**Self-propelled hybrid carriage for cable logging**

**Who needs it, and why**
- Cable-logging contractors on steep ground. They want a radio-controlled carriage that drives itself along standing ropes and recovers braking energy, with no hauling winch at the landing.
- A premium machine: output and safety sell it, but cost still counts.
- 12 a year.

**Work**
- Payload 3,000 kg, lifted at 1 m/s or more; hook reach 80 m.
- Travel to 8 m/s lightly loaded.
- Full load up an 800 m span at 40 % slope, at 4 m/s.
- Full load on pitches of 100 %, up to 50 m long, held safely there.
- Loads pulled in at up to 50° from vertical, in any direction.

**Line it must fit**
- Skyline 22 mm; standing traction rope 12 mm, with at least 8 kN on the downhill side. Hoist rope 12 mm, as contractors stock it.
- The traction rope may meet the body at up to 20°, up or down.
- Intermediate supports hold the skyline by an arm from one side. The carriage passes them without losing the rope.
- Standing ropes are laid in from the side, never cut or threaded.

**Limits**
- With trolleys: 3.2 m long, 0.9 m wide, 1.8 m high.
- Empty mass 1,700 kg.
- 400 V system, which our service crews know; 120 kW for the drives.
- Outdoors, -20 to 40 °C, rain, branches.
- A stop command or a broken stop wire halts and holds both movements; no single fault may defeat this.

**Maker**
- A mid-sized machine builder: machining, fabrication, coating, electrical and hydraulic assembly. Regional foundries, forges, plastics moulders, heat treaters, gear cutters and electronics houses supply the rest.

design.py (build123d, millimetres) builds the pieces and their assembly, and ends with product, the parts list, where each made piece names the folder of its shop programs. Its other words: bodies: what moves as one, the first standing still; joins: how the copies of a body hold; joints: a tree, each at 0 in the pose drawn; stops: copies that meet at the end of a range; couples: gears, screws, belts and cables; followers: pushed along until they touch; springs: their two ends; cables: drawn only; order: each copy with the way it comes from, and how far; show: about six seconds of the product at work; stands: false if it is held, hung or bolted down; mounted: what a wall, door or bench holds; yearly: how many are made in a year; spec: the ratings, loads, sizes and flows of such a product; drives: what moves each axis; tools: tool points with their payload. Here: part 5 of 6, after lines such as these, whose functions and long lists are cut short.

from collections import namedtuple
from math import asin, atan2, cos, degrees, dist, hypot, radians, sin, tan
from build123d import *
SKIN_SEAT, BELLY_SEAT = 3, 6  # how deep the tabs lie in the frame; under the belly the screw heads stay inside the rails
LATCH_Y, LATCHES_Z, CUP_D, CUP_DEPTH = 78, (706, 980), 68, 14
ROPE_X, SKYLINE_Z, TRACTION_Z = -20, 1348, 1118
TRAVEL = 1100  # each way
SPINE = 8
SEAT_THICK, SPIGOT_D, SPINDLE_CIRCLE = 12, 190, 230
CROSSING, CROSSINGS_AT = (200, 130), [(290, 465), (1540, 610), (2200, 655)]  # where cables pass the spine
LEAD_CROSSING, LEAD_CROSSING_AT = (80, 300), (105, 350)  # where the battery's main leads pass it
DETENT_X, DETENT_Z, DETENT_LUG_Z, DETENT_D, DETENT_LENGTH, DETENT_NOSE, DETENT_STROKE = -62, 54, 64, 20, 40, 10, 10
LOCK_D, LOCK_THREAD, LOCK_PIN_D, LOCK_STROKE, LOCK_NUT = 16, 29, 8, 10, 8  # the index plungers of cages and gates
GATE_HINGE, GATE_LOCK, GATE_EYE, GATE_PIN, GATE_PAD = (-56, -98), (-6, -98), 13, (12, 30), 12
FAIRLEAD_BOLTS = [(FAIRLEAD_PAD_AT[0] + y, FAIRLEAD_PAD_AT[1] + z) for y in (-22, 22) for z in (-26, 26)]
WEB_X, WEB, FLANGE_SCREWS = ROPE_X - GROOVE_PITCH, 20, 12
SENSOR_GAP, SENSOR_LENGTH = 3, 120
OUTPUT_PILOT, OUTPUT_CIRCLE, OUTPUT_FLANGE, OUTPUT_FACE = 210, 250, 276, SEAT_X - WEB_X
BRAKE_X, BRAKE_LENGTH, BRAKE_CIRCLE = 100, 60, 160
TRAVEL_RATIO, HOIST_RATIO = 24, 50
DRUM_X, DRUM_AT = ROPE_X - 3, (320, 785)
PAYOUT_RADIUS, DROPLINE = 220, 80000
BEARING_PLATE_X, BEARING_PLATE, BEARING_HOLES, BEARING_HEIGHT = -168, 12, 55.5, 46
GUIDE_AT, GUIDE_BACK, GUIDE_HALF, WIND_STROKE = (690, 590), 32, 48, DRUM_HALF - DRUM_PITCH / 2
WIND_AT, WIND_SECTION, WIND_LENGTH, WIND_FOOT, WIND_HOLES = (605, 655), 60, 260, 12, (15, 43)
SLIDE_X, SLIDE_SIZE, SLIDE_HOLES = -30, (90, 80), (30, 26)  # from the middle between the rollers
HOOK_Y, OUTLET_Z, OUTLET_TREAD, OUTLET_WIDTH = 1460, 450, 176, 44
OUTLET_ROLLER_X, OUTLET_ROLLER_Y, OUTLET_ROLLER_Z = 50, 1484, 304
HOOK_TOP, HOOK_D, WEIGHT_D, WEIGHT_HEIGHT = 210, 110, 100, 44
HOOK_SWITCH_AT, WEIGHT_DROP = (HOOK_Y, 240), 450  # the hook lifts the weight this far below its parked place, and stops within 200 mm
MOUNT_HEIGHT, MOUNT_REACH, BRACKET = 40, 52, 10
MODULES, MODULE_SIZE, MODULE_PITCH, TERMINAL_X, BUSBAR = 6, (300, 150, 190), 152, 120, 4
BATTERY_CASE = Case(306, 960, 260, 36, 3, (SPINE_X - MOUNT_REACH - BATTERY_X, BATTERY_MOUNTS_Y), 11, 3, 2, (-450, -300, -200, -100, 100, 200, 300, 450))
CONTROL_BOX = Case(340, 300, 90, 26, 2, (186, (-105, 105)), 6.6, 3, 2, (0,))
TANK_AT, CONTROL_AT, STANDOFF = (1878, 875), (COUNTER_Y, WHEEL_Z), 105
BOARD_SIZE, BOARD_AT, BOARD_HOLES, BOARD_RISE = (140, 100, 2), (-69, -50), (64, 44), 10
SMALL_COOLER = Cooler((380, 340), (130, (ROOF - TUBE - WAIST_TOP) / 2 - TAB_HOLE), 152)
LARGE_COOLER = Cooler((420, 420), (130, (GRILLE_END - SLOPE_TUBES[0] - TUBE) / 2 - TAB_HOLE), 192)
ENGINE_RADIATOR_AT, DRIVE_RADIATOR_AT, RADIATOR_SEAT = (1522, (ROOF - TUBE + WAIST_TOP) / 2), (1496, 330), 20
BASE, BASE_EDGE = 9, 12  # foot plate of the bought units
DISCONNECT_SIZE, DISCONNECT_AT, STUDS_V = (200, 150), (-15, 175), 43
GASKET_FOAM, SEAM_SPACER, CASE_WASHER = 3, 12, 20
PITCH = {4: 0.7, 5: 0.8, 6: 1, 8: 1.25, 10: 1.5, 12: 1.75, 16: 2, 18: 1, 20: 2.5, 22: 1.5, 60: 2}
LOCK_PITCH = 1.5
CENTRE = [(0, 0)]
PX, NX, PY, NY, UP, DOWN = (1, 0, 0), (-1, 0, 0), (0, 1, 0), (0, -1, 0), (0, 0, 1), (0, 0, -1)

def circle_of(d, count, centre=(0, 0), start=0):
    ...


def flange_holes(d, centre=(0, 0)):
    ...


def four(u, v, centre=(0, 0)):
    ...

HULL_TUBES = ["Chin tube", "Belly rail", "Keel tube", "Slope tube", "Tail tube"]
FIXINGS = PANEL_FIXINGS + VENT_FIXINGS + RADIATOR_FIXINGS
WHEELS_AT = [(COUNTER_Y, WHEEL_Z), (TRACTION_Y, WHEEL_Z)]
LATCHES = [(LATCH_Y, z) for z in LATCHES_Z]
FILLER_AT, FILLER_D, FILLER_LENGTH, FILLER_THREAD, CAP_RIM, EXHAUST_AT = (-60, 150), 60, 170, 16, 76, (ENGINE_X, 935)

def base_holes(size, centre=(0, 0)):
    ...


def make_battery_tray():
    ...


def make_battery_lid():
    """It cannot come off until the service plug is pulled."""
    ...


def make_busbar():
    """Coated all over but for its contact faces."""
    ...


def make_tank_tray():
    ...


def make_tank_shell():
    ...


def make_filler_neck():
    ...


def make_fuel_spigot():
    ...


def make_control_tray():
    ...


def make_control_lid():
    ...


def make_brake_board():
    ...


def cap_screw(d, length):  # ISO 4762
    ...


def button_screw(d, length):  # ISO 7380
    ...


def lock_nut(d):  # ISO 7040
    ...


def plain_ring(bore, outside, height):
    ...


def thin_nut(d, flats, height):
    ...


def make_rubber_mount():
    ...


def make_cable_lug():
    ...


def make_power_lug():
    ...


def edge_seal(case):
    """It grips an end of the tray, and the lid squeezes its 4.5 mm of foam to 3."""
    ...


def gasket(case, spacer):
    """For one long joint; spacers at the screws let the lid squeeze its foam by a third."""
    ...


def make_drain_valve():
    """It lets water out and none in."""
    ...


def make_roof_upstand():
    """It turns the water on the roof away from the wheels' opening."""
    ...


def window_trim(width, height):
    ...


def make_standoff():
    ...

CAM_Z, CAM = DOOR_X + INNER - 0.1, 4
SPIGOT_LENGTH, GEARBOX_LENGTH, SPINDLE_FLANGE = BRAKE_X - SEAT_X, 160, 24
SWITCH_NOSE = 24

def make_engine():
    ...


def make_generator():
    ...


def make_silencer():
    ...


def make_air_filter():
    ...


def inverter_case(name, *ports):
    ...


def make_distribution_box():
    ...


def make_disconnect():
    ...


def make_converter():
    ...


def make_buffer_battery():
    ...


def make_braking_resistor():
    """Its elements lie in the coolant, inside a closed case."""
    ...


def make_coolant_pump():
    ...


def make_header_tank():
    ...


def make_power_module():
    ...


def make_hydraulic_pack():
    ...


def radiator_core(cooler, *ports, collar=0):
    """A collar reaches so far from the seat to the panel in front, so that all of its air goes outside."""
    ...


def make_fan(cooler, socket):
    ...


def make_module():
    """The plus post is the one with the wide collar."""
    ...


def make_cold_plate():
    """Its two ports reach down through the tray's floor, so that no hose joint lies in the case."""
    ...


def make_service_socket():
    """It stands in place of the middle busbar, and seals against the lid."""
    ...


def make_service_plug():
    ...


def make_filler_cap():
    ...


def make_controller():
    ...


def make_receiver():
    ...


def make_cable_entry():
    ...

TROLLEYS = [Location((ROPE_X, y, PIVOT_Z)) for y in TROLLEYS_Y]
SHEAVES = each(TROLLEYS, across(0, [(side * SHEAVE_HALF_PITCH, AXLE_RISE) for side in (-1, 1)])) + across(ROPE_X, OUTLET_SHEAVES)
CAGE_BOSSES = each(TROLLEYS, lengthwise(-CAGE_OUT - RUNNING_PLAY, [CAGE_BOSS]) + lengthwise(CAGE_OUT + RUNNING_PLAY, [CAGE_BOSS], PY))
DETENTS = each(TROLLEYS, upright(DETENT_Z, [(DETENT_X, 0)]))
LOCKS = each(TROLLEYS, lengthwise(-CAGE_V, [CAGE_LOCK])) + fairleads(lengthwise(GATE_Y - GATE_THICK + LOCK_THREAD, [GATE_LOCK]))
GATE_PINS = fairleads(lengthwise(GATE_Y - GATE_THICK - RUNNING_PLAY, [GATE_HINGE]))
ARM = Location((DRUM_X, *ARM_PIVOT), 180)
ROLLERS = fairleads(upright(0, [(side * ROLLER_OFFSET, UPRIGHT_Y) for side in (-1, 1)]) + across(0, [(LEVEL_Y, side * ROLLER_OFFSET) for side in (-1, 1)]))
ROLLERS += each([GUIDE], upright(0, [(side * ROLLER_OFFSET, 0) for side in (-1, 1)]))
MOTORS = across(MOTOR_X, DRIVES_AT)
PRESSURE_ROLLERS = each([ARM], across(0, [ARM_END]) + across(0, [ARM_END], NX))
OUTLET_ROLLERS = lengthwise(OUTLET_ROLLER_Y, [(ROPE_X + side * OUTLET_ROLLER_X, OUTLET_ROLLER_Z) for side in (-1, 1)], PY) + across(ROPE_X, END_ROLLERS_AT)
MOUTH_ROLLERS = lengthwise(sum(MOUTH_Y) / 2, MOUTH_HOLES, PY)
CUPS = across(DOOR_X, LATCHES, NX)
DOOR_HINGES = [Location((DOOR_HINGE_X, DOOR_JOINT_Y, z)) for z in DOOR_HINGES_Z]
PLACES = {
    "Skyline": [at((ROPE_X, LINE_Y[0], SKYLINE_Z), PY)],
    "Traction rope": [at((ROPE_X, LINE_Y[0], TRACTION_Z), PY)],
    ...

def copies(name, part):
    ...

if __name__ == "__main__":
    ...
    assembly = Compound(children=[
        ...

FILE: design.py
        *copies("Switch nut", thin_nut(18, 24, 4)),  # Switch nut
        *copies("Rubber mount", make_rubber_mount()),  # Rubber mount
        *copies("Mount screw", cap_screw(10, 20)),  # Mount screw
        *copies("Case screw", cap_screw(10, 20)),  # Case screw
        *copies("Case washer", plain_ring(10.5, CASE_WASHER, 2)),  # Case washer
        *copies("Battery seal", edge_seal(BATTERY_CASE)),  # Battery seal
        *copies("Control seal", edge_seal(CONTROL_BOX)),  # Control seal
        *copies("Battery gasket", gasket(BATTERY_CASE, CASE_WASHER)),  # Battery gasket
        *copies("Control gasket", gasket(CONTROL_BOX, SEAM_SPACER)),  # Control gasket
        *copies("Seam spacer", plain_ring(6.4, SEAM_SPACER, BATTERY_CASE.gasket)),  # Seam spacer
        *copies("Seam screw", button_screw(6, 20)),  # Seam screw
        *copies("Seam nut", lock_nut(6)),  # Seam nut
        *copies("Drain valve", make_drain_valve()),  # Drain valve
        *copies("Roof upstand", make_roof_upstand()),  # Roof upstand
        *copies("Window trim", window_trim(*CROSSING)),  # Window trim
        *copies("Lead trim", window_trim(*LEAD_CROSSING)),  # Lead trim
        *copies("Cable lug", make_cable_lug()),  # Cable lug
        *copies("Power lug", make_power_lug()),  # Power lug
        *copies("Earth screw", button_screw(6, 20)),  # Earth screw
        *copies("Earth nut", lock_nut(6)),  # Earth nut
        *copies("Engine", make_engine()),  # Engine
        *copies("Generator", make_generator()),  # Generator
        *copies("Silencer", make_silencer()),  # Silencer
        *copies("Air filter", make_air_filter()),  # Air filter
        *copies("Battery tray", make_battery_tray()),  # Battery tray
        *copies("Battery lid", make_battery_lid()),  # Battery lid
        *copies("Tank tray", make_tank_tray()),  # Tank tray
        *copies("Tank shell", make_tank_shell()),  # Tank shell
        *copies("Control tray", make_control_tray()),  # Control tray
        *copies("Control lid", make_control_lid()),  # Control lid
        *copies("Filler neck", make_filler_neck()),  # Filler neck
        *copies("Fuel spigot", make_fuel_spigot()),  # Fuel spigot
        *copies("Busbar", make_busbar()),  # Busbar
        *copies("Service socket", make_service_socket()),  # Service socket
        *copies("Service plug", make_service_plug()),  # Service plug
        *copies("Cold plate", make_cold_plate()),  # Cold plate
        *copies("Battery module", make_module()),  # Battery module
        *copies("Module screw", cap_screw(8, 25)),  # Module screw
        *copies("Terminal screw", button_screw(8, 16)),  # Terminal screw
        *copies("Battery disconnect", make_disconnect()),  # Battery disconnect
        *copies("Disconnect screw", cap_screw(8, 12)),  # Disconnect screw
        *copies("Filler cap", make_filler_cap()),  # Filler cap
        *copies("Distribution box", make_distribution_box()),  # Distribution box
        *copies("Inverter", inverter_case("Inverter", "hoist supply", "hoist phases", "inverter coolant")),  # Inverter
        *copies("Travel inverter", inverter_case("Travel inverter", "travel supply", "travel phases", "travel coolant")),  # Travel inverter
        *copies("Generator inverter", inverter_case("Generator inverter", "generator power", "inverter coolant")),  # Generator inverter
        *copies("Coolant pump", make_coolant_pump()),  # Coolant pump
        *copies("Header tank", make_header_tank()),  # Header tank
        *copies("Hydraulic pack", make_hydraulic_pack()),  # Hydraulic pack
        *copies("Converter", make_converter()),  # Converter
        *copies("Power module", make_power_module()),  # Power module
        *copies("Buffer battery", make_buffer_battery()),  # Buffer battery
        *copies("Braking resistor", make_braking_resistor()),  # Braking resistor
        *copies("Unit screw", cap_screw(6, 16)),  # Unit screw
        *copies("Radiator", radiator_core(SMALL_COOLER, "radiator")),  # Radiator
        *copies("Fan", make_fan(SMALL_COOLER, "fan")),  # Fan
        *copies("Engine radiator", radiator_core(SMALL_COOLER, "radiator", "radiator branch", "radiator cap", collar=RADIATOR_SEAT)),  # Engine radiator
        *copies("Engine fan", make_fan(SMALL_COOLER, "fan")),  # Engine fan
        *copies("Slope radiator", radiator_core(LARGE_COOLER, "slope radiator", collar=RADIATOR_SEAT - SKIN_SEAT)),  # Slope radiator

        *copies("Slope fan", make_fan(LARGE_COOLER, "slope fan")),  # Slope fan
        *copies("Standoff", make_standoff()),  # Standoff
        *copies("Standoff screw", button_screw(6, 12)),  # Standoff screw
        *copies("Cable entry", make_cable_entry()),  # Cable entry
        *copies("Brake board", make_brake_board()),  # Brake board
        *copies("Board standoff", plain_ring(3, 4.2, BOARD_RISE)),  # Board standoff
        *copies("Board screw", button_screw(3, 6)),  # Board screw
        *copies("Vehicle controller", make_controller()),  # Vehicle controller
        *copies("Radio receiver", make_receiver()),  # Radio receiver
        *copies("Box screw", button_screw(5, 12)),  # Box screw
    ])


# Pieces

S355, C45, CRMO, STEEL, RACE, WEAR = "structural steel S355", "steel C45", "alloy steel 42CrMo4", "mild steel S235", "bearing steel 100Cr6", "wear steel 450 HB"
WIRE = "spring steel"
SHEET, AL6061, STAINLESS, BRONZE = "aluminium 5052-H32", "aluminium 6061-T6", "stainless steel 304", "phosphor bronze"
GREEN, SCREW_GREEN, BLACK, GREY, DARK = "#78dc62 paint", "#3f7a34 paint", "#141416 paint", "#5a5e64 paint", "#1c1c20 plastic"
ZINC, ALUMINIUM, ROPE = "zinc steel", "aluminium", "blackened steel"
TRAVEL_GEARBOX = f"planetary wheel gearbox {TRAVEL_RATIO}:1, 12000 N m, with tapered roller output bearings and face seal"
HOIST_GEARBOX = f"planetary winch gearbox {HOIST_RATIO}:1, 12000 N m, with tapered roller output bearings and face seal"
TRAVEL_MOTOR_NAME = "liquid-cooled permanent-magnet motor 400 V 100 kW, 200 N m, 360 N m peak, with resolver and thermistors"
HOIST_MOTOR_NAME = "liquid-cooled permanent-magnet motor 400 V 45 kW, 140 N m, 200 N m peak, with resolver and thermistors"
TRAVEL_BRAKE, HOIST_BRAKE = (f"spring-applied multi-disc brake {torque} N m, released by oil" for torque in (430, 200))
DRUM_BEARING_NAME = "sealed spherical roller bearing 22210-2RS, 50 x 90 x 28"
FOAM_TAPE = "self-adhesive closed-cell EPDM foam tape 3 mm, cut to length and punched"
WIND_UNIT = "sealed ball screw axis, stroke 150, with 24 V 100 W servo motor, absolute encoder and CAN"
HOIST_BEARING = "cylindrical roller bearing NJ 308 E with Nilos ring, 40 x 90 x 23"  # 78 kN static
OUTLET_BEARING_NAME = "cylindrical roller bearing NJ 306 E with Nilos ring, 30 x 72 x 19"  # 48 kN static
GENERATING_SET = "three-cylinder diesel generating set 18 kW 400 V, with engine controller, started by its generator"
COOLER = "radiator 380 x 340 with fan 24 V 150 W"
LATCH = "quarter-turn cam latch with detent, 22 mm"
SERVICE_PLUG = "service disconnect 400 V with 400 A fuse, latch and interlock contact"
ENGINE_COOLER = "radiator 380 x 340 with pressure cap, foam collar, a second pair of ports and fan 24 V 150 W"
SLOPE_COOLER = "radiator 420 x 420 with foam collar and brushless fan 24 V 500 W"
INDEX_PLUNGER = "spring-loaded index plunger M16 x 1.5, pin 8, stroke 10, with rest position"
DETENT = "spring plunger M20 x 40 with thread lock, stroke 10, 60 to 140 N"
HINGE = "friction hinge 76 x 56 with a stop at 110 degrees"


def made(folder, material, finish):
    return {"folder": folder, "material": material, "finish": finish}


def standard(size, finish=None):
    return {"bought": size, **({"finish": finish} if finish else {})}


def locked(size, finish=None, by="thread lock"):
    """A screw that goes into a tapped hole."""
    return standard(f"{size} with {by}", finish)


def bought(name, material, finish, grams=None, threads=None):
    return {"bought": name, "material": material, "finish": finish, **({"grams": grams} if grams else {}), **({"threads": threads} if threads else {})}


def tapped(d, spots, start, end):
    return [{"male": False, "d": d, "pitch": PITCH[d], "from": [*spot, start], "to": [*spot, end]} for spot in spots]


def male(d, start, end):
    return {**tapped(d, CENTRE, start, end)[0], "male": True}


SPINDLE_THREADS = tapped(16, flange_holes(SPINDLE_CIRCLE), 0, SPINDLE_FLANGE) + tapped(10, circle_of(BRAKE_CIRCLE, 6), -SPIGOT_LENGTH, -6)
PIECES = {  # cap screws are of class 10.9; plate edges at the hangers and the well are drawn square, and ground to a radius of 2 mm
    "Skyline": bought("steel wire rope 22 mm, skyline", WIRE, ROPE, 11000),
    "Traction rope": bought("steel wire rope 12 mm, traction rope", WIRE, ROPE, 3300),
    "Line stop": bought("bolted rope stop clamp for 22 mm", STEEL, "#8c2a1e paint", 2600),
    "Chin tube": made("chin_tube", S355, BLACK),
    "Belly rail": made("belly_rail", S355, BLACK),
    "Keel tube": made("keel_tube", S355, BLACK),
    "Slope tube": made("slope_tube", S355, BLACK),
    "Tail tube": made("tail_tube", S355, BLACK),
    "Rear post": made("rear_post", S355, BLACK),
    "Top rail": made("top_rail", S355, BLACK),
    "Brow tube": made("brow_tube", S355, BLACK),
    "Front post": made("front_post", S355, BLACK),
    "Tall rear post": made("tall_rear_post", S355, BLACK),
    "Tall rail": made("tall_rail", S355, BLACK),
    "Tall front post": made("tall_front_post", S355, BLACK),
    "Waist rail": made("waist_rail", S355, BLACK),
    "Cross tube": made("cross_tube", S355, BLACK),
    "Lower post": made("lower_post", S355, BLACK),
    "Vent post": made("vent_post", S355, BLACK),
    "Bay post": made("bay_post", S355, BLACK),
    "Tower front post": made("tower_front_post", S355, BLACK),
    "Tower rear post": made("tower_rear_post", S355, BLACK),
    "Tower rail": made("tower_rail", S355, BLACK),
    "Tower tube": made("tower_tube", S355, BLACK),
    "Roof tube": made("roof_tube", S355, BLACK),
    "Hinge rail": made("hinge_rail", S355, BLACK),
    "Tab": made("tab", S355, BLACK),
    "Spine": made("spine", S355, BLACK),
    "Hanger bulkhead": made("hanger_bulkhead", S355, BLACK),
    "Bulkhead": made("bulkhead", S355, BLACK),
    "Outlet bulkhead": made("outlet_bulkhead", S355, BLACK),
    "Rib": made("rib", S355, BLACK),
    "Bridge": made("bridge", S355, BLACK),
    "Axle boss": made("axle_boss", S355, BLACK),
    "Gearbox seat": made("gearbox_seat", S355, BLACK),
    "Travel seat": made("travel_seat", S355, BLACK),
    "Seat rib": made("seat_rib", S355, BLACK),
    "Keeper pad": made("keeper_pad", S355, BLACK),
    "Fairlead pad": made("fairlead_pad", S355, BLACK),
    "Mount bracket": made("mount_bracket", S355, BLACK),
    "Front brace": made("front_brace", S355, BLACK),
    "Door rest": made("door_rest", S355, BLACK),
    "Tow lug": made("tow_lug", S355, BLACK),
    "Outlet wall": made("outlet_wall", S355, BLACK),
    "Outlet arm": made("outlet_arm", S355, BLACK),
    "Outlet cheek": made("outlet_cheek", S355, BLACK),
    "Rope guard": made("rope_guard", S355, BLACK),
    "Outlet shelf": made("outlet_shelf", S355, BLACK),
    "Wall funnel": made("wall_funnel", S355, BLACK),
    "Spine funnel": made("spine_funnel", S355, BLACK),
    "Well front": made("well_front", S355, BLACK),
    "Mouth plate": made("mouth_plate", S355, BLACK),
    "Well cover": made("well_cover", S355, BLACK),
    "Roller lug": made("roller_lug", S355, BLACK),
    "Spring seat": made("spring_seat", S355, BLACK),
    "Front plate": made("front_plate", SHEET, BLACK),
    "Tower panel": made("tower_panel", SHEET, GREEN),
    "Belly panel": made("belly_panel", SHEET, GREEN),
    "Slope panel": made("slope_panel", SHEET, GREEN),
    "Slope grille": made("slope_grille", SHEET, GREEN),
    "Tail strip": made("tail_strip", SHEET, GREEN),
    "Inverter panel": made("inverter_panel", SHEET, GREEN),
    "Travel panel": made("travel_panel", SHEET, GREEN),
    "Hoist panel": made("hoist_panel", SHEET, GREEN),
    "Tank panel": made("tank_panel", SHEET, GREEN),
    "Chin guard": made("chin_guard", SHEET, BLACK),
    "Rear roof": made("rear_roof", SHEET, BLACK),
    "Belly strip": made("belly_strip", SHEET, BLACK),
    "Keel strip": made("keel_strip", SHEET, BLACK),
    "Flap panel": made("flap_panel", SHEET, GREEN),
    "Lower vent": made("lower_vent", SHEET, GREEN),
    "Far lower vent": made("far_lower_vent", SHEET, GREEN),
    "Tail side panel": made("tail_side_panel", SHEET, GREEN),
    "Nose panel": made("nose_panel", SHEET, GREEN),
    "Rear panel": made("rear_panel", SHEET, GREEN),
    "Rear tower panel": made("rear_tower_panel", SHEET, GREEN),
    "Door": made("door", SHEET, GREEN),
    "Vent door": made("vent_door", SHEET, GREEN),
    "Front roof": made("front_roof", SHEET, BLACK),
    "Tower roof": made("tower_roof", SHEET, BLACK),
    "Wheel hood": made("wheel_hood", SHEET, BLACK),
    "Upper stiffener": made("upper_stiffener", SHEET, ALUMINIUM),
    "Lower stiffener": made("lower_stiffener", SHEET, ALUMINIUM),
    "Tail stiffener": made("tail_stiffener", SHEET, ALUMINIUM),
    "Latch cup": made("latch_cup", AL6061, GREEN),
    "Radome": made("radome", "acetal (POM)", "#1c1c20 plastic"),
    "Panel screw": locked("ISO7380 M6x10", SCREW_GREEN, by="nylon patch"),
    "Stiffener screw": locked("ISO7380 M6x10", SCREW_GREEN),
    "Hood screw": locked("ISO7380 M6x10", by="nylon patch"),
    "Hood nut": standard("CLINCH M6"),
    "Front washer": standard("ISO7089 M12", ZINC),
    "Front bolt": locked("ISO4762 M12x20", ZINC),
    "Radome screw": locked("ISO7380 M4x25", STAINLESS),
    "Antenna": bought("patch antenna 868 MHz", "ABS", DARK, 120),
    "Latch body": bought(LATCH, "zinc", DARK, 40, threads=[male(22, -CUP_DEPTH, CAM_Z + 0.2)]),
    "Latch spindle": bought(LATCH, STEEL, DARK, 30, threads=tapped(5, CENTRE, CAM_Z - CAM + 0.2, CAM_Z + 10)),
    "Latch cam": bought("latch tongue 62 mm, for an 8 mm square", STEEL, ZINC),
    "Cam screw": locked("ISO7380 M5x12"),
    "Panel nut": bought("lock nut M22 x 1.5", STAINLESS, STAINLESS, threads=tapped(22, CENTRE, 0, 5)),
    "Handle": bought("recessed pull 164 x 82", "PA6-GF30", DARK),
    "Hinge leaf": bought(HINGE, "zinc", DARK),
    "Door leaf": bought(HINGE, "zinc", DARK),
    "Door screw": standard("ISO7380 M5x12", STAINLESS),
    "Door nut": standard("ISO7040 M5"),
    "Vent screw": locked("ISO7380 M6x10", STAINLESS, by="nylon patch"),
    "Rest screw": locked("ISO7380 M5x8", STAINLESS),
    "Key switch": bought("key switch 24 V 25 A with fuse, 22 mm", "PA6-GF30", DARK, 90, threads=[male(22, 0, -20)]),
    "Stop button": bought("emergency stop button, two break contacts, 22 mm", "PA6-GF30", "red plastic", 60, threads=[male(22, 0, -20)]),
    "Flap hinge": bought("offset butt hinge 64 x 66", "zinc", "#3a3c40 paint"),
    "Flap screw": locked("ISO7380 M5x16", STAINLESS),
    "Flap nut": standard("ISO7040 M5"),
    "Rivet nut": bought("blind rivet nut M5, small countersunk head", STAINLESS, STAINLESS, threads=tapped(5, CENTRE, 0, -12)),
    "Hanger": made("hanger", "aluminium 7075-T6", ALUMINIUM),
    "Hanger bolt": standard("ISO4762 M16x75"),
    "Hanger nut": standard("ISO7040 M16"),
    "Pivot pin": made("pivot_pin", CRMO, ZINC),
    "Sheave axle": made("sheave_axle", CRMO, ZINC),
    "Roller pin": made("roller_pin", CRMO, ZINC),
    "Roller spacer": made("roller_spacer", STEEL, ZINC),
    "Counter axle": made("counter_axle", CRMO, ZINC),
    "Sheave spacer": made("sheave_spacer", C45, ZINC),
    "Axle bush": made("axle_bush", C45, ZINC),
    "Thrust collar": made("thrust_collar", C45, ZINC),
    "End cap": made("end_cap", C45, ZINC),
    "Cage boss": made("cage_boss", C45, ZINC),
    "Counter hub": made("counter_hub", C45, ZINC),
    "Counter spacer": made("counter_spacer", C45, ZINC),
    "Counter cap": made("counter_cap", C45, ZINC),
    "Tie bar": made("tie_bar", C45, ZINC),
    "Rocker hub": made("rocker_hub", S355, ZINC),
    "Rocker cheek": made("rocker_cheek", S355, ZINC),
    "Cage lug": made("cage_lug", S355, ZINC),
    "Detent lug": made("detent_lug", S355, ZINC),
    "Cage arm": made("cage_arm", S355, ZINC),
    "Bearing plate": made("bearing_plate", S355, ZINC),
    "Pressure arm": made("pressure_arm", S355, BLACK),
    "Arm bridge": made("arm_bridge", S355, BLACK),
    "Pressure pin": made("pressure_pin", STAINLESS, STAINLESS),
    "Pressure roller": made("pressure_roller", "acetal (POM)", "white plastic"),
    "Pin washer": bought("large washer ISO 7093 M6", STAINLESS, STAINLESS),
    "Pin screw": locked("ISO7380 M6x12"),
    "Spring pilot": made("spring_pilot", S355, BLACK),
    "Fairlead cheek": made("fairlead_cheek", WEAR, ZINC),
    "Fairlead plate": made("fairlead_plate", S355, ZINC),
    "Front yoke": made("front_yoke", S355, ZINC),
    "Rear yoke": made("rear_yoke", WEAR, ZINC),
    "Upper half cheek": made("upper_half_cheek", S355, ZINC),
    "Lower half cheek": made("lower_half_cheek", S355, ZINC),
    "Gate pad": made("gate_pad", S355, ZINC),
    "Gate": made("gate", CRMO, ZINC),
    "Arm sleeve": made("arm_sleeve", S355, BLACK),
    "Outlet roller": made("outlet_roller", CRMO, ZINC),
    "Outlet axle": made("outlet_axle", CRMO, ZINC),
    "Outlet bearing inner": bought(OUTLET_BEARING_NAME, RACE, "steel"),
    "Outlet bearing outer": bought(OUTLET_BEARING_NAME, RACE, "steel"),
    "Outlet washer": bought("support washer DIN 988 30 x 42 x 2.5", "spring steel", "steel"),
    "Mouth roller": made("mouth_roller", CRMO, "blackened steel"),
    "Mouth axle": made("mouth_axle", AL6061, ALUMINIUM),
    "Mouth bearing inner": bought("ball bearing 6206-2RS, 30 x 62 x 16", RACE, "steel"),
    "Mouth bearing outer": bought("ball bearing 6206-2RS, 30 x 62 x 16", RACE, "steel"),
    "Mouth screw": locked("ISO4762 M12x35", "blackened steel"),
    "Shoe": made("shoe", AL6061, ALUMINIUM),
    "Star": made("star", STAINLESS, STAINLESS),
    "Skyline sheave": made("skyline_sheave", CRMO, ZINC),
    "Outlet sheave": made("outlet_sheave", CRMO, ZINC),
    "Roller": made("roller", CRMO, "chrome"),
    "Rocker bush": bought("flanged plain bush 50 x 55 x 32.5, self-lubricating", BRONZE, BRONZE),
    "Star bush": bought("flanged plain bush 30 x 34 x 26, self-lubricating", BRONZE, BRONZE),
    "Arm bush": bought("flanged plain bush 40 x 44 x 26, self-lubricating", BRONZE, BRONZE),
    "Detent body": bought(DETENT, STAINLESS, STAINLESS, threads=[male(DETENT_D, 0, DETENT_LENGTH)]),
    "Detent nose": bought(DETENT, "acetal (POM)", "white plastic"),
    "Lock body": bought(INDEX_PLUNGER, STAINLESS, STAINLESS, threads=[{**male(LOCK_D, 0, LOCK_THREAD), "pitch": LOCK_PITCH}]),
    "Lock pin": bought(INDEX_PLUNGER, STAINLESS, STAINLESS),
    "Lock nut": standard("ISO4035 M16x1.5", STAINLESS),
    "Gate screw": bought("shoulder screw ISO 7379 12 x 30, M10, with thread lock", CRMO, ZINC, threads=[male(10, -GATE_PIN[1], -GATE_PIN[1] - 16)]),
    "Stop pin": standard("ISO2338 8x24"),
    "Cage bolt": locked("ISO4762 M12x45", ZINC),
    "Shoe screw": locked("ISO4762 M8x20", "blackened steel"),
    "End screw": locked("ISO4762 M16x40", ZINC),
    "Fairlead screw": locked("ISO4762 M12x30"),
    "Sheave bearing inner": bought("ball bearing 6308-2RS, 40 x 90 x 23", RACE, "steel"),
    "Sheave bearing outer": bought("ball bearing 6308-2RS, 40 x 90 x 23", RACE, "steel"),
    "Hoist bearing inner": bought(HOIST_BEARING, RACE, "steel"),
    "Hoist bearing outer": bought(HOIST_BEARING, RACE, "steel"),
    "Roller bearing inner": bought("double-row ball bearing 3203-2RS, 17 x 40 x 17.5", RACE, "steel"),
    "Roller bearing outer": bought("double-row ball bearing 3203-2RS, 17 x 40 x 17.5", RACE, "steel"),
    "Counter bearing inner": bought("tapered roller bearing 32014 X with Nilos ring, 70 x 110 x 25", RACE, "steel"),
    "Counter bearing outer": bought("tapered roller bearing 32014 X with Nilos ring, 70 x 110 x 25", RACE, "steel"),
    "Roller washer": bought("shim ring DIN 988 17 x 24 x 1.8", "spring steel", "steel"),
    "Roller clip": standard("DIN6799 12"),
    "Rope wheel": made("rope_wheel", CRMO, "blackened steel"),
    "Rope keeper": made("rope_keeper", S355, ZINC),
    "Keeper screw": locked("ISO4762 M12x120", by="nylon patch"),
    "Target disc": made("target_disc", S355, ZINC),
    "Target screw": locked("ISO7380 M6x20"),
    "Wheel sensor": bought("inductive speed sensor M18 x 120, range 5 mm, 24 V", STAINLESS, STAINLESS, 120, threads=[male(18, 0, SENSOR_LENGTH)]),
    "Sensor nut": bought("lock nut M18 x 1", STAINLESS, STAINLESS, threads=tapped(18, CENTRE, 0, 4)),
    "Counter shim": bought("shim rings DIN 988 70 x 90, chosen to suit", "spring steel", "steel"),
    "Web screw": locked("ISO4762 M16x40"),
    "Travel gearbox spindle": bought(TRAVEL_GEARBOX, CRMO, GREY, 21000, threads=SPINDLE_THREADS),
    "Travel gearbox housing": bought(TRAVEL_GEARBOX, CRMO, GREY, 30000, threads=tapped(16, flange_holes(OUTPUT_CIRCLE), OUTPUT_FACE, OUTPUT_FACE - 22)),
    "Travel gearbox input": bought(TRAVEL_GEARBOX, CRMO, "steel", 2900),
    "Travel motor stator": bought(TRAVEL_MOTOR_NAME, AL6061, ALUMINIUM, 27000),
    "Travel motor rotor": bought(TRAVEL_MOTOR_NAME, STEEL, "steel", 14000),
    "Hoist gearbox spindle": bought(HOIST_GEARBOX, CRMO, GREY, 21000, threads=SPINDLE_THREADS),
    "Hoist gearbox housing": bought(HOIST_GEARBOX, CRMO, GREY, 30000, threads=tapped(16, flange_holes(OUTPUT_CIRCLE), OUTPUT_FACE, OUTPUT_FACE - 22)),
    "Hoist gearbox input": bought(HOIST_GEARBOX, CRMO, "steel", 2900),
    "Hoist motor stator": bought(HOIST_MOTOR_NAME, AL6061, ALUMINIUM, 20000),
    "Hoist motor rotor": bought(HOIST_MOTOR_NAME, STEEL, "steel", 10000),
    "Spindle screw": locked("ISO4762 M16x40"),
    "Travel brake": bought(TRAVEL_BRAKE, "ductile iron", "#27408b paint", 8500),
    "Travel brake discs": bought(TRAVEL_BRAKE, STEEL, "steel", 1900),
    "Hoist brake": bought(HOIST_BRAKE, "ductile iron", "#27408b paint", 8500),
    "Hoist brake discs": bought(HOIST_BRAKE, STEEL, "steel", 1900),
    "Motor flange": made("motor_flange", AL6061, ALUMINIUM),
    "Brake screw": locked("ISO4762 M10x90"),
    "Motor screw": locked("ISO4762 M12x30"),
    "Drum barrel": made("drum_barrel", S355, GREY),
    "Drum flange": made("drum_flange", S355, GREY),
    "Anchor flange": made("anchor_flange", S355, GREY),
    "Drum web": made("drum_web", S355, GREY),
    "Drum cover": made("drum_cover", S355, GREY),
    "Drum stub": made("drum_stub", S355, GREY),
    "Cover screw": locked("ISO4762 M10x30"),
    "Dropline": bought("steel wire rope 12 mm x 85 m, dropline", WIRE, ROPE, 53000),
    "Rope anchor": bought("grooved rope end clamp for 12 mm", STEEL, ZINC),
    "Anchor screw": locked("ISO4762 M10x35"),
    "Tie screw": locked("ISO4762 M16x35"),
    "Drum bearing housing": bought("four-bolt flanged housing with a closed end, bore 90 G7", "cast iron", "#27408b paint", 2800, threads=tapped(5, circle_of(84, 2), BEARING_HEIGHT, BEARING_HEIGHT - 11)),
    "Drum bearing inner": bought(DRUM_BEARING_NAME, RACE, "steel"),
    "Drum bearing outer": bought(DRUM_BEARING_NAME, RACE, "steel"),
    "Bearing screw": locked("ISO4762 M12x30"),
    "Encoder": bought("contactless absolute multiturn encoder 58 mm, 24 V, CAN", AL6061, DARK, 350),
    "Magnet bolt": bought("hexagon bolt M10 x 16 with the position magnet in its head", STAINLESS, STAINLESS, threads=[male(10, 0, -16)]),
    "Encoder screw": locked("ISO7380 M5x12"),
    "Pressure spring": made("pressure_spring", "spring steel", "blackened steel"),
    "Wind axis": bought(WIND_UNIT, AL6061, ALUMINIUM, 3800),
    "Wind slide": bought(WIND_UNIT, AL6061, ALUMINIUM, 600, threads=tapped(8, four(*SLIDE_HOLES), 0, -13)),
    "Guide back": made("guide_back", S355, ZINC),
    "Guide plate": made("guide_plate", S355, ZINC),
    "Wind screw": locked("ISO7380 M8x20"),
    "Hook": bought("swivel hook 4 t with latch, overhaul weight, rubber buffer and rope socket", CRMO, "#e0a010 paint", 8500),
    "Limit weight": bought("split limit switch weight 2 kg for 12 mm rope, with wear liner and cord", STEEL, "#8c2a1e paint"),
    "Hook switch": bought("hoist limit pull switch with two break contacts, 10 N, 24 V, M18 nose", "PA6-GF30", DARK, 250, threads=[male(18, 0, -SWITCH_NOSE)]),
    "Switch nut": bought("lock nut M18 x 1", STAINLESS, STAINLESS, threads=tapped(18, CENTRE, 0, 4)),
    "Rubber mount": bought("rubber bobbin mount 50 x 40, M10 threads both ends", "rubber NR", "black rubber", 160, threads=tapped(10, CENTRE, 0, 12) + tapped(10, CENTRE, MOUNT_HEIGHT, MOUNT_HEIGHT - 12)),
    "Mount screw": locked("ISO4762 M10x20"),
    "Case screw": locked("ISO4762 M10x20"),
    "Case washer": standard("ISO7089 M10"),
    "Battery seal": bought("push-on edge seal with EPDM foam back, cut to length", "foam", "black rubber"),
    "Control seal": bought("push-on edge seal with EPDM foam back, cut to length", "foam", "black rubber"),
    "Battery gasket": bought(FOAM_TAPE, "foam", "black rubber"),
    "Control gasket": bought(FOAM_TAPE, "foam", "black rubber"),
    "Seam spacer": bought("spacer ring 6.4 x 12 x 2", STAINLESS, STAINLESS),
    "Seam screw": standard("ISO7380 M6x20"),
    "Seam nut": standard("ISO7040 M6"),
    "Drain valve": bought("push-in duckbill drain valve for a 6 mm hole", "rubber EPDM", "black rubber"),
    "Roof upstand": bought("push-on edge trim with a 14 mm upstand, cut to length", "rubber EPDM", "black rubber"),
    "Window trim": bought("push-on edge protector for 8 mm plate, cut to length", "rubber EPDM", "black rubber"),
    "Lead trim": bought("push-on edge protector for 8 mm plate, cut to length", "rubber EPDM", "black rubber"),
    "Cable lug": bought("crimped cable lug M6, tinned", "copper", ZINC),
    "Power lug": bought("crimped cable lug 95 mm2 M8, tinned, with insulating boot", "copper", ZINC),
    "Earth screw": standard("ISO7380 M6x20"),
    "Earth nut": standard("ISO7040 M6"),
    "Engine": bought(GENERATING_SET, "cast iron", GREY, 78000),
    "Generator": bought(GENERATING_SET, AL6061, ALUMINIUM, 19000),
    "Silencer": bought(GENERATING_SET, STAINLESS, STAINLESS, 3500),
    "Air filter": bought(GENERATING_SET, "PP", DARK, 1000),
    "Battery tray": made("battery_tray", SHEET, ALUMINIUM),
    "Battery lid": made("battery_lid", SHEET, ALUMINIUM),
    "Tank tray": made("tank_tray", SHEET, ALUMINIUM),
    "Tank shell": made("tank_shell", SHEET, ALUMINIUM),
    "Control tray": made("control_tray", SHEET, ALUMINIUM),
    "Control lid": made("control_lid", SHEET, ALUMINIUM),
    "Filler neck": made("filler_neck", AL6061, ALUMINIUM),
    "Fuel spigot": made("fuel_spigot", AL6061, ALUMINIUM),
    "Busbar": made("busbar", "copper", "#f07818 paint"),
    "Service socket": bought(SERVICE_PLUG, "PA6-GF30", DARK, 400),
    "Service plug": bought(SERVICE_PLUG, "PA6-GF30", "#f07818 plastic", 450),
    "Cold plate": bought("liquid cold plate 300 x 912 x 10, with two sealed ports", AL6061, ALUMINIUM, 5500),
    "Battery module": bought("lithium battery module 67 V 22 Ah with protection board and thermistors", AL6061, "#2d5fa8 plastic", 20000, threads=tapped(8, circle_of(200, 2), 0, 16) + tapped(8, circle_of(2 * TERMINAL_X, 2), MODULE_SIZE[2] + 5, MODULE_SIZE[2] - 9)),
    "Module screw": locked("ISO4762 M8x25"),
    "Terminal screw": locked("ISO7380 M8x16"),
    "Battery disconnect": bought("battery disconnect 400 V 350 A with contactors, precharge circuit, fuse, battery management and foot gasket", "PA6-GF30", DARK, 3200, threads=tapped(8, base_holes(DISCONNECT_SIZE), 0, BASE)),
    "Disconnect screw": locked("ISO4762 M8x12"),
    "Filler cap": bought("vented screw cap M60 x 2 with gasket, for diesel", "PA6-GF30", DARK, threads=tapped(FILLER_D, CENTRE, 2 - FILLER_THREAD, 0)),
    "Distribution box": bought("distribution box 400 V with fuses, insulation monitor and brake chopper", AL6061, GREY, 9000),
    "Inverter": bought("liquid-cooled inverter 400 V 350 A with safe torque off and resolver input", AL6061, ALUMINIUM, 7500),
    "Travel inverter": bought("liquid-cooled inverter 400 V 300 A, 550 A for 30 s, with safe torque off and resolver input", AL6061, ALUMINIUM, 11000),
    "Generator inverter": bought("liquid-cooled inverter 400 V 150 A with safe torque off", AL6061, ALUMINIUM, 7500),
    "Coolant pump": bought("coolant pump 24 V 100 W", "PA6-GF30", DARK, 1200),
    "Header tank": bought("coolant header tank 2 l with pressure cap and two vent ports", "PP", "white plastic", 600),
    "Hydraulic pack": bought("hydraulic power pack 24 V 800 W, 160 bar, with accumulator, motor relay and two brake valves", AL6061, GREY, 11000),
    "Converter": bought("DC-DC converter 400 V to 24 V, 2 kW", AL6061, ALUMINIUM, 3500),
    "Power module": bought("sealed power distribution module 24 V 60 A, with five fused outputs switched by CAN", AL6061, DARK, 800),
    "Buffer battery": bought("lead battery 24 V 9 Ah with fuse, in its case", "ABS", DARK, 6200),
    "Braking resistor": bought("liquid-cooled braking resistor 400 V 25 kW, 60 kW for a minute, with its pump 24 V 60 W and thermal cut-out", AL6061, ALUMINIUM, 13000),
    "Unit screw": locked("ISO4762 M6x16", by="nylon patch"),
    "Radiator": bought(COOLER, AL6061, DARK, 4500),
    "Fan": bought(COOLER, "PA6-GF30", DARK, 1600),
    "Engine radiator": bought(ENGINE_COOLER, AL6061, DARK, 4500),
    "Engine fan": bought(ENGINE_COOLER, "PA6-GF30", DARK, 1600),
    "Slope radiator": bought(SLOPE_COOLER, AL6061, DARK, 6000),
    "Slope fan": bought(SLOPE_COOLER, "PA6-GF30", DARK, 2600),
    "Standoff": bought("hexagon spacer M6 x 105, stud and thread", STAINLESS, STAINLESS, threads=[male(6, 0, -SPINE), *tapped(6, CENTRE, STANDOFF, STANDOFF - 14)]),
    "Standoff screw": locked("ISO7380 M6x12"),
    "Cable entry": bought("push-in cable entry plate with 13 grommets and strain relief", "TPE", DARK),
    "Brake board": made("brake_board", "FR4", "green plastic"),
    "Board standoff": standard("STANDOFF M3x10"),
    "Board screw": locked("ISO7380 M3x6"),
    "Vehicle controller": bought("two-channel safety vehicle controller 24 V with CAN and tilt sensor", AL6061, DARK, 1300, threads=tapped(5, circle_of(80, 2), 0, 11)),
    "Radio receiver": bought("safety radio receiver 868 MHz, 24 V, CAN", "ABS", "#e0a010 plastic", 350, threads=tapped(5, circle_of(80, 2), 0, 11)),
    "Box screw": locked("ISO7380 M5x12", by="nylon patch"),
}


def named(name, *numbers):
    """These copies of a piece, or all of them."""
    return [f"{name}-{n}" for n in numbers or range(1, len(PLACES[name]) + 1)]


def every(*names):
    return [copy for name in names for copy in named(name)]


def share(k, **counts):
    """The copies that belong to the k-th of several like sets, each of which has so many of these pieces."""
    return [f"{name.replace('_', ' ')}-{k * count + n + 1}" for name, count in counts.items() for n in range(count)]


ENDS, DRIVES = ("near", "far"), ("Travel", "Hoist")
FLAPS = [f"{end} {flap}" for flap in ("cage", "gate") for end in ENDS]


def sheave_copy(k):
    return every("Skyline sheave", "Outlet sheave")[k]


def sheave_rings(k, ring):
    return every(f"Sheave bearing {ring}", f"Hoist bearing {ring}")[2 * k:2 * k + 2]


def sheave_mounting(k):
    return share(k, Sheave_axle=1, Sheave_spacer=1, Axle_bush=1, End_cap=1, End_screw=1) + sheave_rings(k, "inner")


def roller_mounting(k):
    return share(k, Roller_pin=1, Roller_spacer=1, Roller_clip=1, Roller_bearing_inner=2, Roller_washer=2)


# What moves as one

MOVING = {
    **{f"{end} rocker": share(k, Rocker_hub=1, Rocker_bush=2, Rocker_cheek=2, Cage_lug=2, Cage_boss=2, Cage_bolt=2, Detent_lug=1, Detent_body=1)
       + sheave_mounting(2 * k) + sheave_mounting(2 * k + 1) for k, end in enumerate(ENDS)},
    **{f"{end} cage": share(k, Cage_arm=2, Shoe=1, Shoe_screw=2, Lock_body=1, Lock_nut=1) for k, end in enumerate(ENDS)},
    **{f"{end} gate": share(k, Gate=1) + share(k + 2, Lock_body=1) + roller_mounting(4 * k) for k, end in enumerate(ENDS)},
    **{f"{flap} lock": share(k, Lock_pin=1) for k, flap in enumerate(FLAPS)},
    **{f"{end} detent": share(k, Detent_nose=1) for k, end in enumerate(ENDS)},
    **{f"{end} star": share(k, Star=1, Star_bush=1) for k, end in enumerate(ENDS)},
    **{f"sheave {k + 1}": [sheave_copy(k)] + sheave_rings(k, "outer") for k in range(len(SHEAVES))},
    **{f"roller {k + 1}": share(k, Roller=1, Roller_bearing_outer=2) for k in range(len(ROLLERS))},
    "counter wheel": share(0, Rope_wheel=1) + share(2, Web_screw=FLANGE_SCREWS) + every("Counter hub", "Counter bearing outer", "Target disc", "Target screw"),
    "traction wheel": share(1, Rope_wheel=1) + share(0, Web_screw=FLANGE_SCREWS) + every("Travel gearbox housing"),
    "drum": share(1, Web_screw=FLANGE_SCREWS) + every("Drum barrel", "Drum flange", "Anchor flange", "Drum web", "Drum cover", "Drum stub", "Cover screw", "Dropline", "Rope anchor", "Anchor screw",
                                                      "Hoist gearbox housing", "Drum bearing inner", "Magnet bolt"),
    **{f"{drive.lower()} rotor": every(f"{drive} brake discs", f"{drive} gearbox input", f"{drive} motor rotor") for k, drive in enumerate(DRIVES)},
    "pressure arm": every("Arm sleeve", "Arm bush", "Pressure arm", "Arm bridge", "Pressure pin", "Pin washer", "Pin screw") + named("Spring pilot", 2),
    **{f"pressure roller {k + 1}": share(k, Pressure_roller=1) for k in (0, 1)},
    "level wind": every("Wind slide", "Guide back", "Guide plate") + share(0, Wind_screw=4) + roller_mounting(8) + roller_mounting(9),
    "hook": named("Hook"),
    "limit weight": named("Limit weight"),
    **{f"outlet roller {k + 1}": share(k, Outlet_roller=1, Outlet_bearing_outer=2) for k in range(len(OUTLET_ROLLERS))},
    **{f"mouth roller {k + 1}": share(k, Mouth_roller=1, Mouth_bearing_outer=2) for k in (0, 1)},
    "door": every("Door", "Latch cup", "Latch body", "Handle", "Door leaf") + share(0, Panel_nut=2, Door_screw=8, Door_nut=8),
    **{f"latch {k + 1}": share(k, Latch_spindle=1, Latch_cam=1, Cam_screw=1) for k in range(len(LATCHES))},
}
LINE = every("Skyline", "Traction rope", "Line stop")
BODIES = {"line": LINE, "carriage": [copy for copy in every(*PLACES) if copy not in sum(MOVING.values(), LINE)], **MOVING}


# Joins

def join(how, copy, *others):
    return [[copy, other, how] for other in others]


def welds(copies, *others):
    return [[copy, other, "weld"] for copy in copies for other in others]


def pairs(how, copies, others):
    return [[copy, other, how] for copy, other in zip(copies, others)]


LOW_TUBES = [f"{name}-1" for name in HULL_TUBES + ["Rear post", "Top rail", "Brow tube", "Front post"]]
TALL_TUBES = [f"{name}-2" for name in HULL_TUBES] + every("Tall rear post", "Tall rail", "Tall front post")
BULKHEADS = ["Hanger bulkhead-1", *every("Bulkhead", "Outlet bulkhead"), "Hanger bulkhead-2"]
JOINS = [
    *pairs("weld", LOW_TUBES, LOW_TUBES[1:] + LOW_TUBES[:1]), *pairs("weld", TALL_TUBES, TALL_TUBES[1:] + TALL_TUBES[:1]),
    *welds(["Hinge rail-1"], "Front post-1", "Tail tube-1", "Lower post-1", *named("Vent post")),
    *welds(["Waist rail-1"], "Tall front post-1", "Tail tube-2", "Lower post-2", *named("Bay post")),
    *pairs("weld", named("Lower post"), named("Belly rail")),
    *welds(every("Vent post", "Roof tube"), "Top rail-1"), *welds(every("Bay post", "Tower tube"), "Tall rail-1"),
    *welds(["Cross tube-1"], "Front post-1", "Tall front post-1", "Tower front post-1", "Front brace-1"),
    *welds(named("Cross tube", 2, 3), *named("Belly rail")), *welds(named("Cross tube", 4, 5, 7), *named("Slope tube")),
    *welds(["Cross tube-6"], "Rear post-1", "Tall rear post-1", "Tower rear post-1"),
    *welds(["Tower front post-1"], "Tower rail-1", "Tower tube-1", "Front brace-1", "Tow lug-1"), *welds(["Tower rear post-1"], "Tower rail-1", "Tower tube-2", "Tow lug-2"),
    *welds(["Front brace-1"], "Front post-1"),
    *welds(every("Tower rail", "Tower front post", "Tower rear post", "Roof tube", "Rib", "Seat rib", "Gearbox seat", "Travel seat", "Keeper pad", "Fairlead pad", "Outlet arm", "Spring seat", "Axle boss")
           + BULKHEADS + named("Mount bracket", 3, 4, 8, 9, 10) + ["Outlet shelf-2"], "Spine-1"),
    *join("weld", "Spine-1", *named("Cross tube")), *welds(BULKHEADS, "Waist rail-1", "Tall rail-1"),
    *[link for k in range(3) for link in welds(share(k, Rib=2), *BULKHEADS[k:k + 2])], *welds(share(1, Rib=2) + ["Axle boss-1"], "Bridge-1"), *welds(share(2, Rib=2), "Seat rib-1"),
    *welds(named("Mount bracket", 1, 2) + ["Door rest-1"], "Hinge rail-1"), *welds(named("Mount bracket", 5, 6, 7), "Belly rail-1"),
    *welds(named("Outlet arm"), *every("Outlet wall", "Outlet cheek", "Outlet shelf")), *welds(["Outlet shelf-1"], "Outlet wall-1"), *pairs("weld", named("Outlet shelf"), named("Outlet cheek")),
    *[link for name in ("Outlet cheek", "Outlet shelf") for link in pairs("weld", named("Roller lug"), 2 * named(name))],
    *welds(named("Outlet cheek"), "Rope guard-1"), *welds(every("Well front", "Well cover", "Mouth plate"), "Outlet wall-1", "Spine-1"),
    *welds(named("Mouth plate"), *every("Wall funnel", "Spine funnel")), *welds(["Mouth plate-1"], "Well front-1"), *welds(every("Wall funnel", "Spine funnel") + ["Cross tube-3"], "Well front-1"),
    *pairs("weld", every("Wall funnel", "Spine funnel"), every("Outlet wall", "Spine")),
    *pairs("weld", named("Spring pilot"), every("Spring seat", "Arm bridge")),
    *join("crimp", "Hinge rail-1", *named("Rivet nut")),  # set blind with a rivet nut tool
    *join("press", "Spine-1", *every("Window trim", "Lead trim")),
    *[link for case in ("Battery", "Control") for link in join("press", f"{case} tray-1", *named(f"{case} seal")) + join("glue", f"{case} tray-1", *named(f"{case} gasket"))],
    *pairs("press", ["Battery tray-1", "Battery tray-1", "Control tray-1"], named("Drain valve")),
    *pairs("weld", named("Tab"), [fixing.tube for fixing in FIXINGS]),
    *welds(named("Latch cup"), "Door-1"),
    *[link for k in (0, 1) for link in welds(share(k, Rocker_cheek=2), f"Rocker hub-{k + 1}") + welds(share(k, Cage_lug=2), f"Rocker cheek-{2 * k + 2}")
      + join("press", f"Rocker hub-{k + 1}", *share(k, Rocker_bush=2)) + welds(share(k, Detent_lug=1), f"Rocker cheek-{2 * k + 1}")],
    *[link for k in (0, 1) for link in welds(share(k, Fairlead_plate=2), f"Fairlead cheek-{k + 1}") + welds(share(k, Gate_pad=1), f"Front yoke-{k + 1}")
      + welds(share(k, Front_yoke=1, Rear_yoke=1), *share(k, Fairlead_cheek=1, Upper_half_cheek=1, Lower_half_cheek=1))],
    *pairs("press", named("Star"), named("Star bush")), *pairs("press", named("Stop pin"), named("Gate pad")),
    *[link for k in range(len(SHEAVES)) for link in join("press", sheave_copy(k), *sheave_rings(k, "outer"))],
    *[link for k in range(len(ROLLERS)) for link in join("press", f"Roller-{k + 1}", *share(k, Roller_bearing_outer=2))],
    *pairs("snap", named("Roller clip"), named("Roller pin")),
    *join("press", "Counter hub-1", *named("Counter bearing outer")),
    *welds(every("Drum flange", "Anchor flange", "Drum web"), "Drum barrel-1"), *welds(["Drum stub-1"], "Drum cover-1"),
    *join("linked", "Dropline-1", "Drum barrel-1"),  # wound on, and held by three dead turns and the two anchors on the flange
    *join("press", "Drum stub-1", "Drum bearing inner-1"),
    *welds(named("Guide plate"), "Guide back-1"),
    *welds(named("Pressure arm"), "Arm sleeve-1", "Arm bridge-1"), *join("press", "Arm sleeve-1", *named("Arm bush")), *join("press", "Pressure arm-1", "Pressure pin-1"),
    *[link for k in range(len(OUTLET_ROLLERS)) for link in join("press", f"Outlet roller-{k + 1}", *share(k, Outlet_bearing_outer=2))],
    *[link for k in (0, 1) for link in join("press", f"Mouth roller-{k + 1}", *share(k, Mouth_bearing_outer=2))],
    *welds(["Tank shell-1", "Filler neck-1", "Fuel spigot-1"], "Tank tray-1"),
    *join("press", "Front roof-1", *every("Hood nut", "Roof upstand")),
    *join("press", "Control tray-1", *every("Cable entry", "Board standoff")),
    *join("clamp", "Skyline-1", *named("Line stop")),
]


# Joints

def origin(place):
    return list(place.position)


def hinge(name, on, point, axis=PX, **more):
    return {"name": name, "type": "hinge", "on": on, "moves": name, "at": list(point), "axis": list(axis), **more}


def plunger(name, on, place, stroke, **more):
    return {"name": name, "type": "slide", "on": on, "moves": name, "at": origin(place), "axis": list(place.z_axis.direction), "range": [0, stroke], **more}


def spinner(name, on, place):
    return hinge(name, on, place.position, place.z_axis.direction)


ROCKER_SWING, GATE_SWING, DOOR_SWING = 20, 90, 110
CAGE_SWING = {"near": 11, "far": 11.3}  # the shoe then stands 35 mm off the star
OUTLET, HOOK_THROAT = (ROPE_X, HOOK_Y, OUTLET_ROLLER_Z), (ROPE_X, HOOK_Y, HOOK_TOP - 182)

JOINTS = [
    {"name": "travel", "type": "slide", "on": "line", "moves": "carriage", "at": [ROPE_X, HOOK_Y, SKYLINE_Z], "axis": PY, "range": [-TRAVEL, TRAVEL]},
    *[hinge(f"{end} rocker", "carriage", place.position, range=[-ROCKER_SWING, ROCKER_SWING]) for end, place in zip(ENDS, TROLLEYS)],
    *[hinge(f"{end} star", "carriage", place.position, holds_by=share(k, Detent_nose=1, Star=1)) for k, (end, place) in enumerate(zip(ENDS, TROLLEYS))],
    *[plunger(f"{end} detent", f"{end} rocker", place, DETENT_STROKE) for end, place in zip(ENDS, DETENTS)],
    *[hinge(f"{end} cage", f"{end} rocker", CAGE_BOSSES[2 * k].position, NY, range=[0, CAGE_SWING[end]], after={f"{end} cage lock": LOCK_STROKE}, holds_by=[f"Lock pin-{k + 1}", f"Cage lug-{2 * k + 1}"])
      for k, end in enumerate(ENDS)],
    *[hinge(f"{end} gate", "carriage", GATE_PINS[k].position, NY, range=[0, GATE_SWING], after={f"{end} gate lock": LOCK_STROKE}, holds_by=[f"Lock pin-{k + 3}", f"Gate pad-{k + 1}"])
      for k, end in enumerate(ENDS)],
    *[plunger(f"{flap} lock", flap, place, LOCK_STROKE, holds_by=share(k, Lock_body=1, Lock_pin=1)) for k, (flap, place) in enumerate(zip(FLAPS, LOCKS))],
    *[spinner(f"sheave {k + 1}", f"{ENDS[k // 2]} rocker" if k < 4 else "carriage", place) for k, place in enumerate(SHEAVES)],
    hinge("pressure arm", "carriage", ARM.position, NX, range=[-24, 8]),
    *[spinner(f"pressure roller {k + 1}", "pressure arm", place) for k, place in enumerate(PRESSURE_ROLLERS)],
    {"name": "level wind", "type": "slide", "on": "carriage", "moves": "level wind", "at": [ROPE_X, *WIND_AT], "axis": PX, "range": [DRUM_X - ROPE_X + side * WIND_STROKE for side in (-1, 1)]},
    *[spinner(f"roller {k + 1}", "level wind" if k > 7 else "carriage" if k % 4 else f"{ENDS[k // 4]} gate", place) for k, place in enumerate(ROLLERS)],
    *[spinner(f"outlet roller {k + 1}", "carriage", place) for k, place in enumerate(OUTLET_ROLLERS)],
    *[spinner(f"mouth roller {k + 1}", "carriage", place) for k, place in enumerate(MOUTH_ROLLERS)],
    hinge("counter wheel", "carriage", (ROPE_X, *WHEELS_AT[0])), hinge("traction wheel", "carriage", (ROPE_X, *WHEELS_AT[1])), hinge("drum", "carriage", (ROPE_X, *DRUM_AT)),
    *[spinner(f"{drive.lower()} rotor", "carriage", place) for drive, place in zip(DRIVES, MOTORS)],
    {"name": "hoist", "type": "cord", "on": "carriage", "moves": "hook", "at": OUTLET, "axis": DOWN, "range": [0, DROPLINE]},
    {"name": "limit weight", "type": "slide", "on": "carriage", "moves": "limit weight", "at": OUTLET, "axis": DOWN, "range": [0, WEIGHT_DROP], "slack": True},
    hinge("door", "carriage", DOOR_HINGES[0].position, DOWN, range=[0, DOOR_SWING], after={"latch 1": 90, "latch 2": 90}, holds_by=["Hinge leaf-1", "Door leaf-1"]),
    *[hinge(f"latch {k + 1}", "door", place.position, range=[0, 90], holds_by=share(k, Latch_body=1, Latch_spindle=1)) for k, place in enumerate(CUPS)],
]
STOPS = [  # these clamps only end the drawn piece of line; on a real span the controller limits the travel
    {"joint": "travel", "at": -TRAVEL, "between": ["Skyline sheave-1", "Line stop-1"]},
    {"joint": "travel", "at": TRAVEL, "between": ["Skyline sheave-4", "Line stop-2"]},
    *[{"joint": f"{end} cage", "at": CAGE_SWING[end], "between": [arm, tube]} for end, arm, tube in zip(ENDS, named("Cage arm", 1, 3), every("Tower front post", "Tower rail"))],
    *[{"joint": f"{end} gate", "at": GATE_SWING, "between": share(k, Gate=1, Stop_pin=1)} for k, end in enumerate(ENDS)],
]
COUPLES = [
    *[{"follows": f"sheave {k + 1}", "drive": "travel", "between": [sheave_copy(k), "Skyline-1"], "friction": True} for k in range(4)],
    *[{"follows": wheel, "drive": "travel", "between": [copy, "Traction rope-1"], "friction": True} for wheel, copy in zip(("counter wheel", "traction wheel"), named("Rope wheel"))],
    *[{"follows": f"{drive.lower()} rotor", "drive": output, "ratio": -ratio, "between": every(f"{drive} gearbox input", f"{drive} gearbox housing"), "unit": True}
      for drive, output, ratio in zip(DRIVES, ("traction wheel", "drum"), (TRAVEL_RATIO, HOIST_RATIO))],
    {"follows": "hoist", "drive": "drum", "ratio": radians(PAYOUT_RADIUS), "drum": "Dropline-1"},  # the top layer's ratio; on the bottom layer it is a quarter less
]
FOLLOWERS = [
    {"joint": "near rocker", "between": ["Skyline sheave-1", "Skyline-1"], "toward": 1},
    {"joint": "far rocker", "between": ["Skyline sheave-4", "Skyline-1"], "toward": -1},
    *[{"joint": f"{end} detent", "between": share(k, Detent_nose=1, Star=1), "toward": -1} for k, end in enumerate(ENDS)],
    {"joint": "pressure arm", "between": ["Pressure roller-1", "Dropline-1"], "toward": -1},
    {"joint": "limit weight", "between": ["Limit weight-1", "Hook-1"], "toward": 1},
]


# Order of assembly

def put(copies, way, travel):
    return {"put": [copies] if isinstance(copies, str) else copies, "from": list(way), "travel": travel}


def singly(copies, way, travel):
    return [put(copy, way, travel) for copy in copies]


def led(copies, *path):
    return {"put": [copies] if isinstance(copies, str) else copies, "path": [list(move) for move in path]}


def group(name, first, *steps):
    return {"group": name, "steps": [{"put": [first] if isinstance(first, str) else first}, *steps]}


def way_out(copy):
    name, number = copy.rsplit("-", 1)
    return tuple(round(part, 4) for part in PLACES[name][int(number) - 1].z_axis.direction)


def axially(copies, travel, sense=1):
    """Each from the way that its own z points, as screws, nuts and pins go in."""
    return [put([copy for copy in copies if way_out(copy) == way], Vector(way) * sense, travel) for way in dict.fromkeys(map(way_out, copies))]


def outside(face):
    return tuple(round(part, 4) for part in face[0].z_dir * face[1])


def bearing(kind, number):
    return [f"{kind} bearing {ring}-{number}" for ring in ("outer", "inner")]


def sheave_group(k):
    first, second = map(list, zip(sheave_rings(k, "outer"), sheave_rings(k, "inner")))
    return group(f"sheave {k + 1}", sheave_copy(k), put(first, NX, 40), put(f"Sheave spacer-{k + 1}", PX, 50), put(second, PX, 40))


def sheave_fitted(k, *path):
    """Bush and sheave come in between the cheeks along this path."""
    return [led(f"Axle bush-{k + 1}", (-25, 0, 0), *path), led(f"@sheave {k + 1}", (-3.5, 0, 0), *path), put(f"Sheave axle-{k + 1}", NX, 110),
            *[led(f"{name}-{k + 1}", (120, 0, 0), (0, 40, 0), (260, 0, 0)) if k > 3 else put(f"{name}-{k + 1}", PX, 60) for name in ("End cap", "End screw")]]


def roller_group(k):
    way = ROLLERS[k].z_axis.direction
    return group(f"roller {k + 1}", f"Roller-{k + 1}", put(bearing("Roller", 2 * k + 1), -way, 30), put(f"Roller spacer-{k + 1}", way, 130), put(bearing("Roller", 2 * k + 2), way, 30), *axially(share(k, Roller_washer=2), 20))


def roller_fitted(k, way):
    return [put(f"@roller {k + 1}", way, 150), *axially(share(k, Roller_pin=1), 170), put(f"Roller clip-{k + 1}", -PLACES["Roller clip"][k].x_axis.direction, 40)]


def long_roller_group(kind, k, washers):
    way = PLACES[f"{kind} roller"][k].z_axis.direction
    return group(f"{kind.lower()} roller {k + 1}", f"{kind} roller-{k + 1}", put(bearing(kind, 2 * k + 1), -way, 30), put(f"{kind} axle-{k + 1}", way, 700),
                 put(bearing(kind, 2 * k + 2), way, 30), *axially(share(washers, Outlet_washer=2), 20))


def trolley_steps(k, end):
    inner, outer = f"Rocker cheek-{2 * k + 2}", f"Rocker cheek-{2 * k + 1}"
    return [
        sheave_group(2 * k), sheave_group(2 * k + 1), group(f"{end} cage lock", share(k, Lock_body=1, Lock_pin=1), put(f"Lock nut-{k + 1}", PY, 50)),
        group(f"{end} rocker", f"Rocker hub-{k + 1}", put(inner, PX, 50), put(outer, NX, 70), put(share(k, Cage_lug=2), PX, 40), put(f"Detent lug-{k + 1}", NX, 40), *axially(share(k, Rocker_bush=2), 40),
              *sheave_fitted(2 * k, (0, -250, 0)), *sheave_fitted(2 * k + 1, (0, 250, 0)),
              put(f"Cage arm-{2 * k + 1}", DOWN, 250), put(f"Cage arm-{2 * k + 2}", DOWN, 250), *axially(share(k, Cage_boss=2), 60), *axially(share(k, Cage_bolt=2), 80), put(f"@{end} cage lock", NY, 60)),
        group(f"{end} star", f"Star-{k + 1}", put(f"Star bush-{k + 1}", NX, 40)),
        group(f"{end} trolley", f"Hanger-{k + 1}", put(f"Pivot pin-{k + 1}", NX, 130), *axially(named("End cap", 2 * k + 8), 30), *axially(named("End screw", 2 * k + 8), 50),
              put(f"Thrust collar-{k + 1}", NX, 220), put(f"@{end} rocker", NX, 320), put(f"@{end} star", NX, 90), put(share(k, Detent_body=1, Detent_nose=1), UP, 130),
              *axially(named("End cap", 2 * k + 7), 30), *axially(named("End screw", 2 * k + 7), 50), *axially(share(k, Shoe=1), 60), *axially(share(k, Shoe_screw=2), 60)),
        put(f"@{end} trolley", UP, 600), *axially(share(k, Hanger_bolt=4), 90), led(share(k, Hanger_nut=4), (0, (35, -35)[k], 0), (320, 0, 0)),
    ]


def fairlead_steps(k, end):
    first, out = 4 * k, (NY, PY)[k]
    return [
        *map(roller_group, range(first, first + 4)),
        group(f"{end} gate", f"Gate-{k + 1}", *roller_fitted(first, out)),
        group(f"{end} fairlead", f"Fairlead cheek-{k + 1}", put(share(k, Fairlead_plate=2, Front_yoke=1, Rear_yoke=1), NX, 80), put(share(k, Upper_half_cheek=1, Lower_half_cheek=1), NX, 30),
              put(f"Gate pad-{k + 1}", out, 60), put(f"Stop pin-{k + 1}", out, 30), *[step for n, way in zip((1, 2, 3), (out, DOWN, UP)) for step in roller_fitted(first + n, way)],
              put(f"@{end} gate", out, 80), *axially(share(k, Gate_screw=1), 60), put(share(k + 2, Lock_body=1, Lock_pin=1), out, 60)),
        led(f"@{end} fairlead", (-10, 0, 0), (0, 0, 300)), *axially(share(k, Fairlead_screw=len(FAIRLEAD_BOLTS)), 40),
    ]
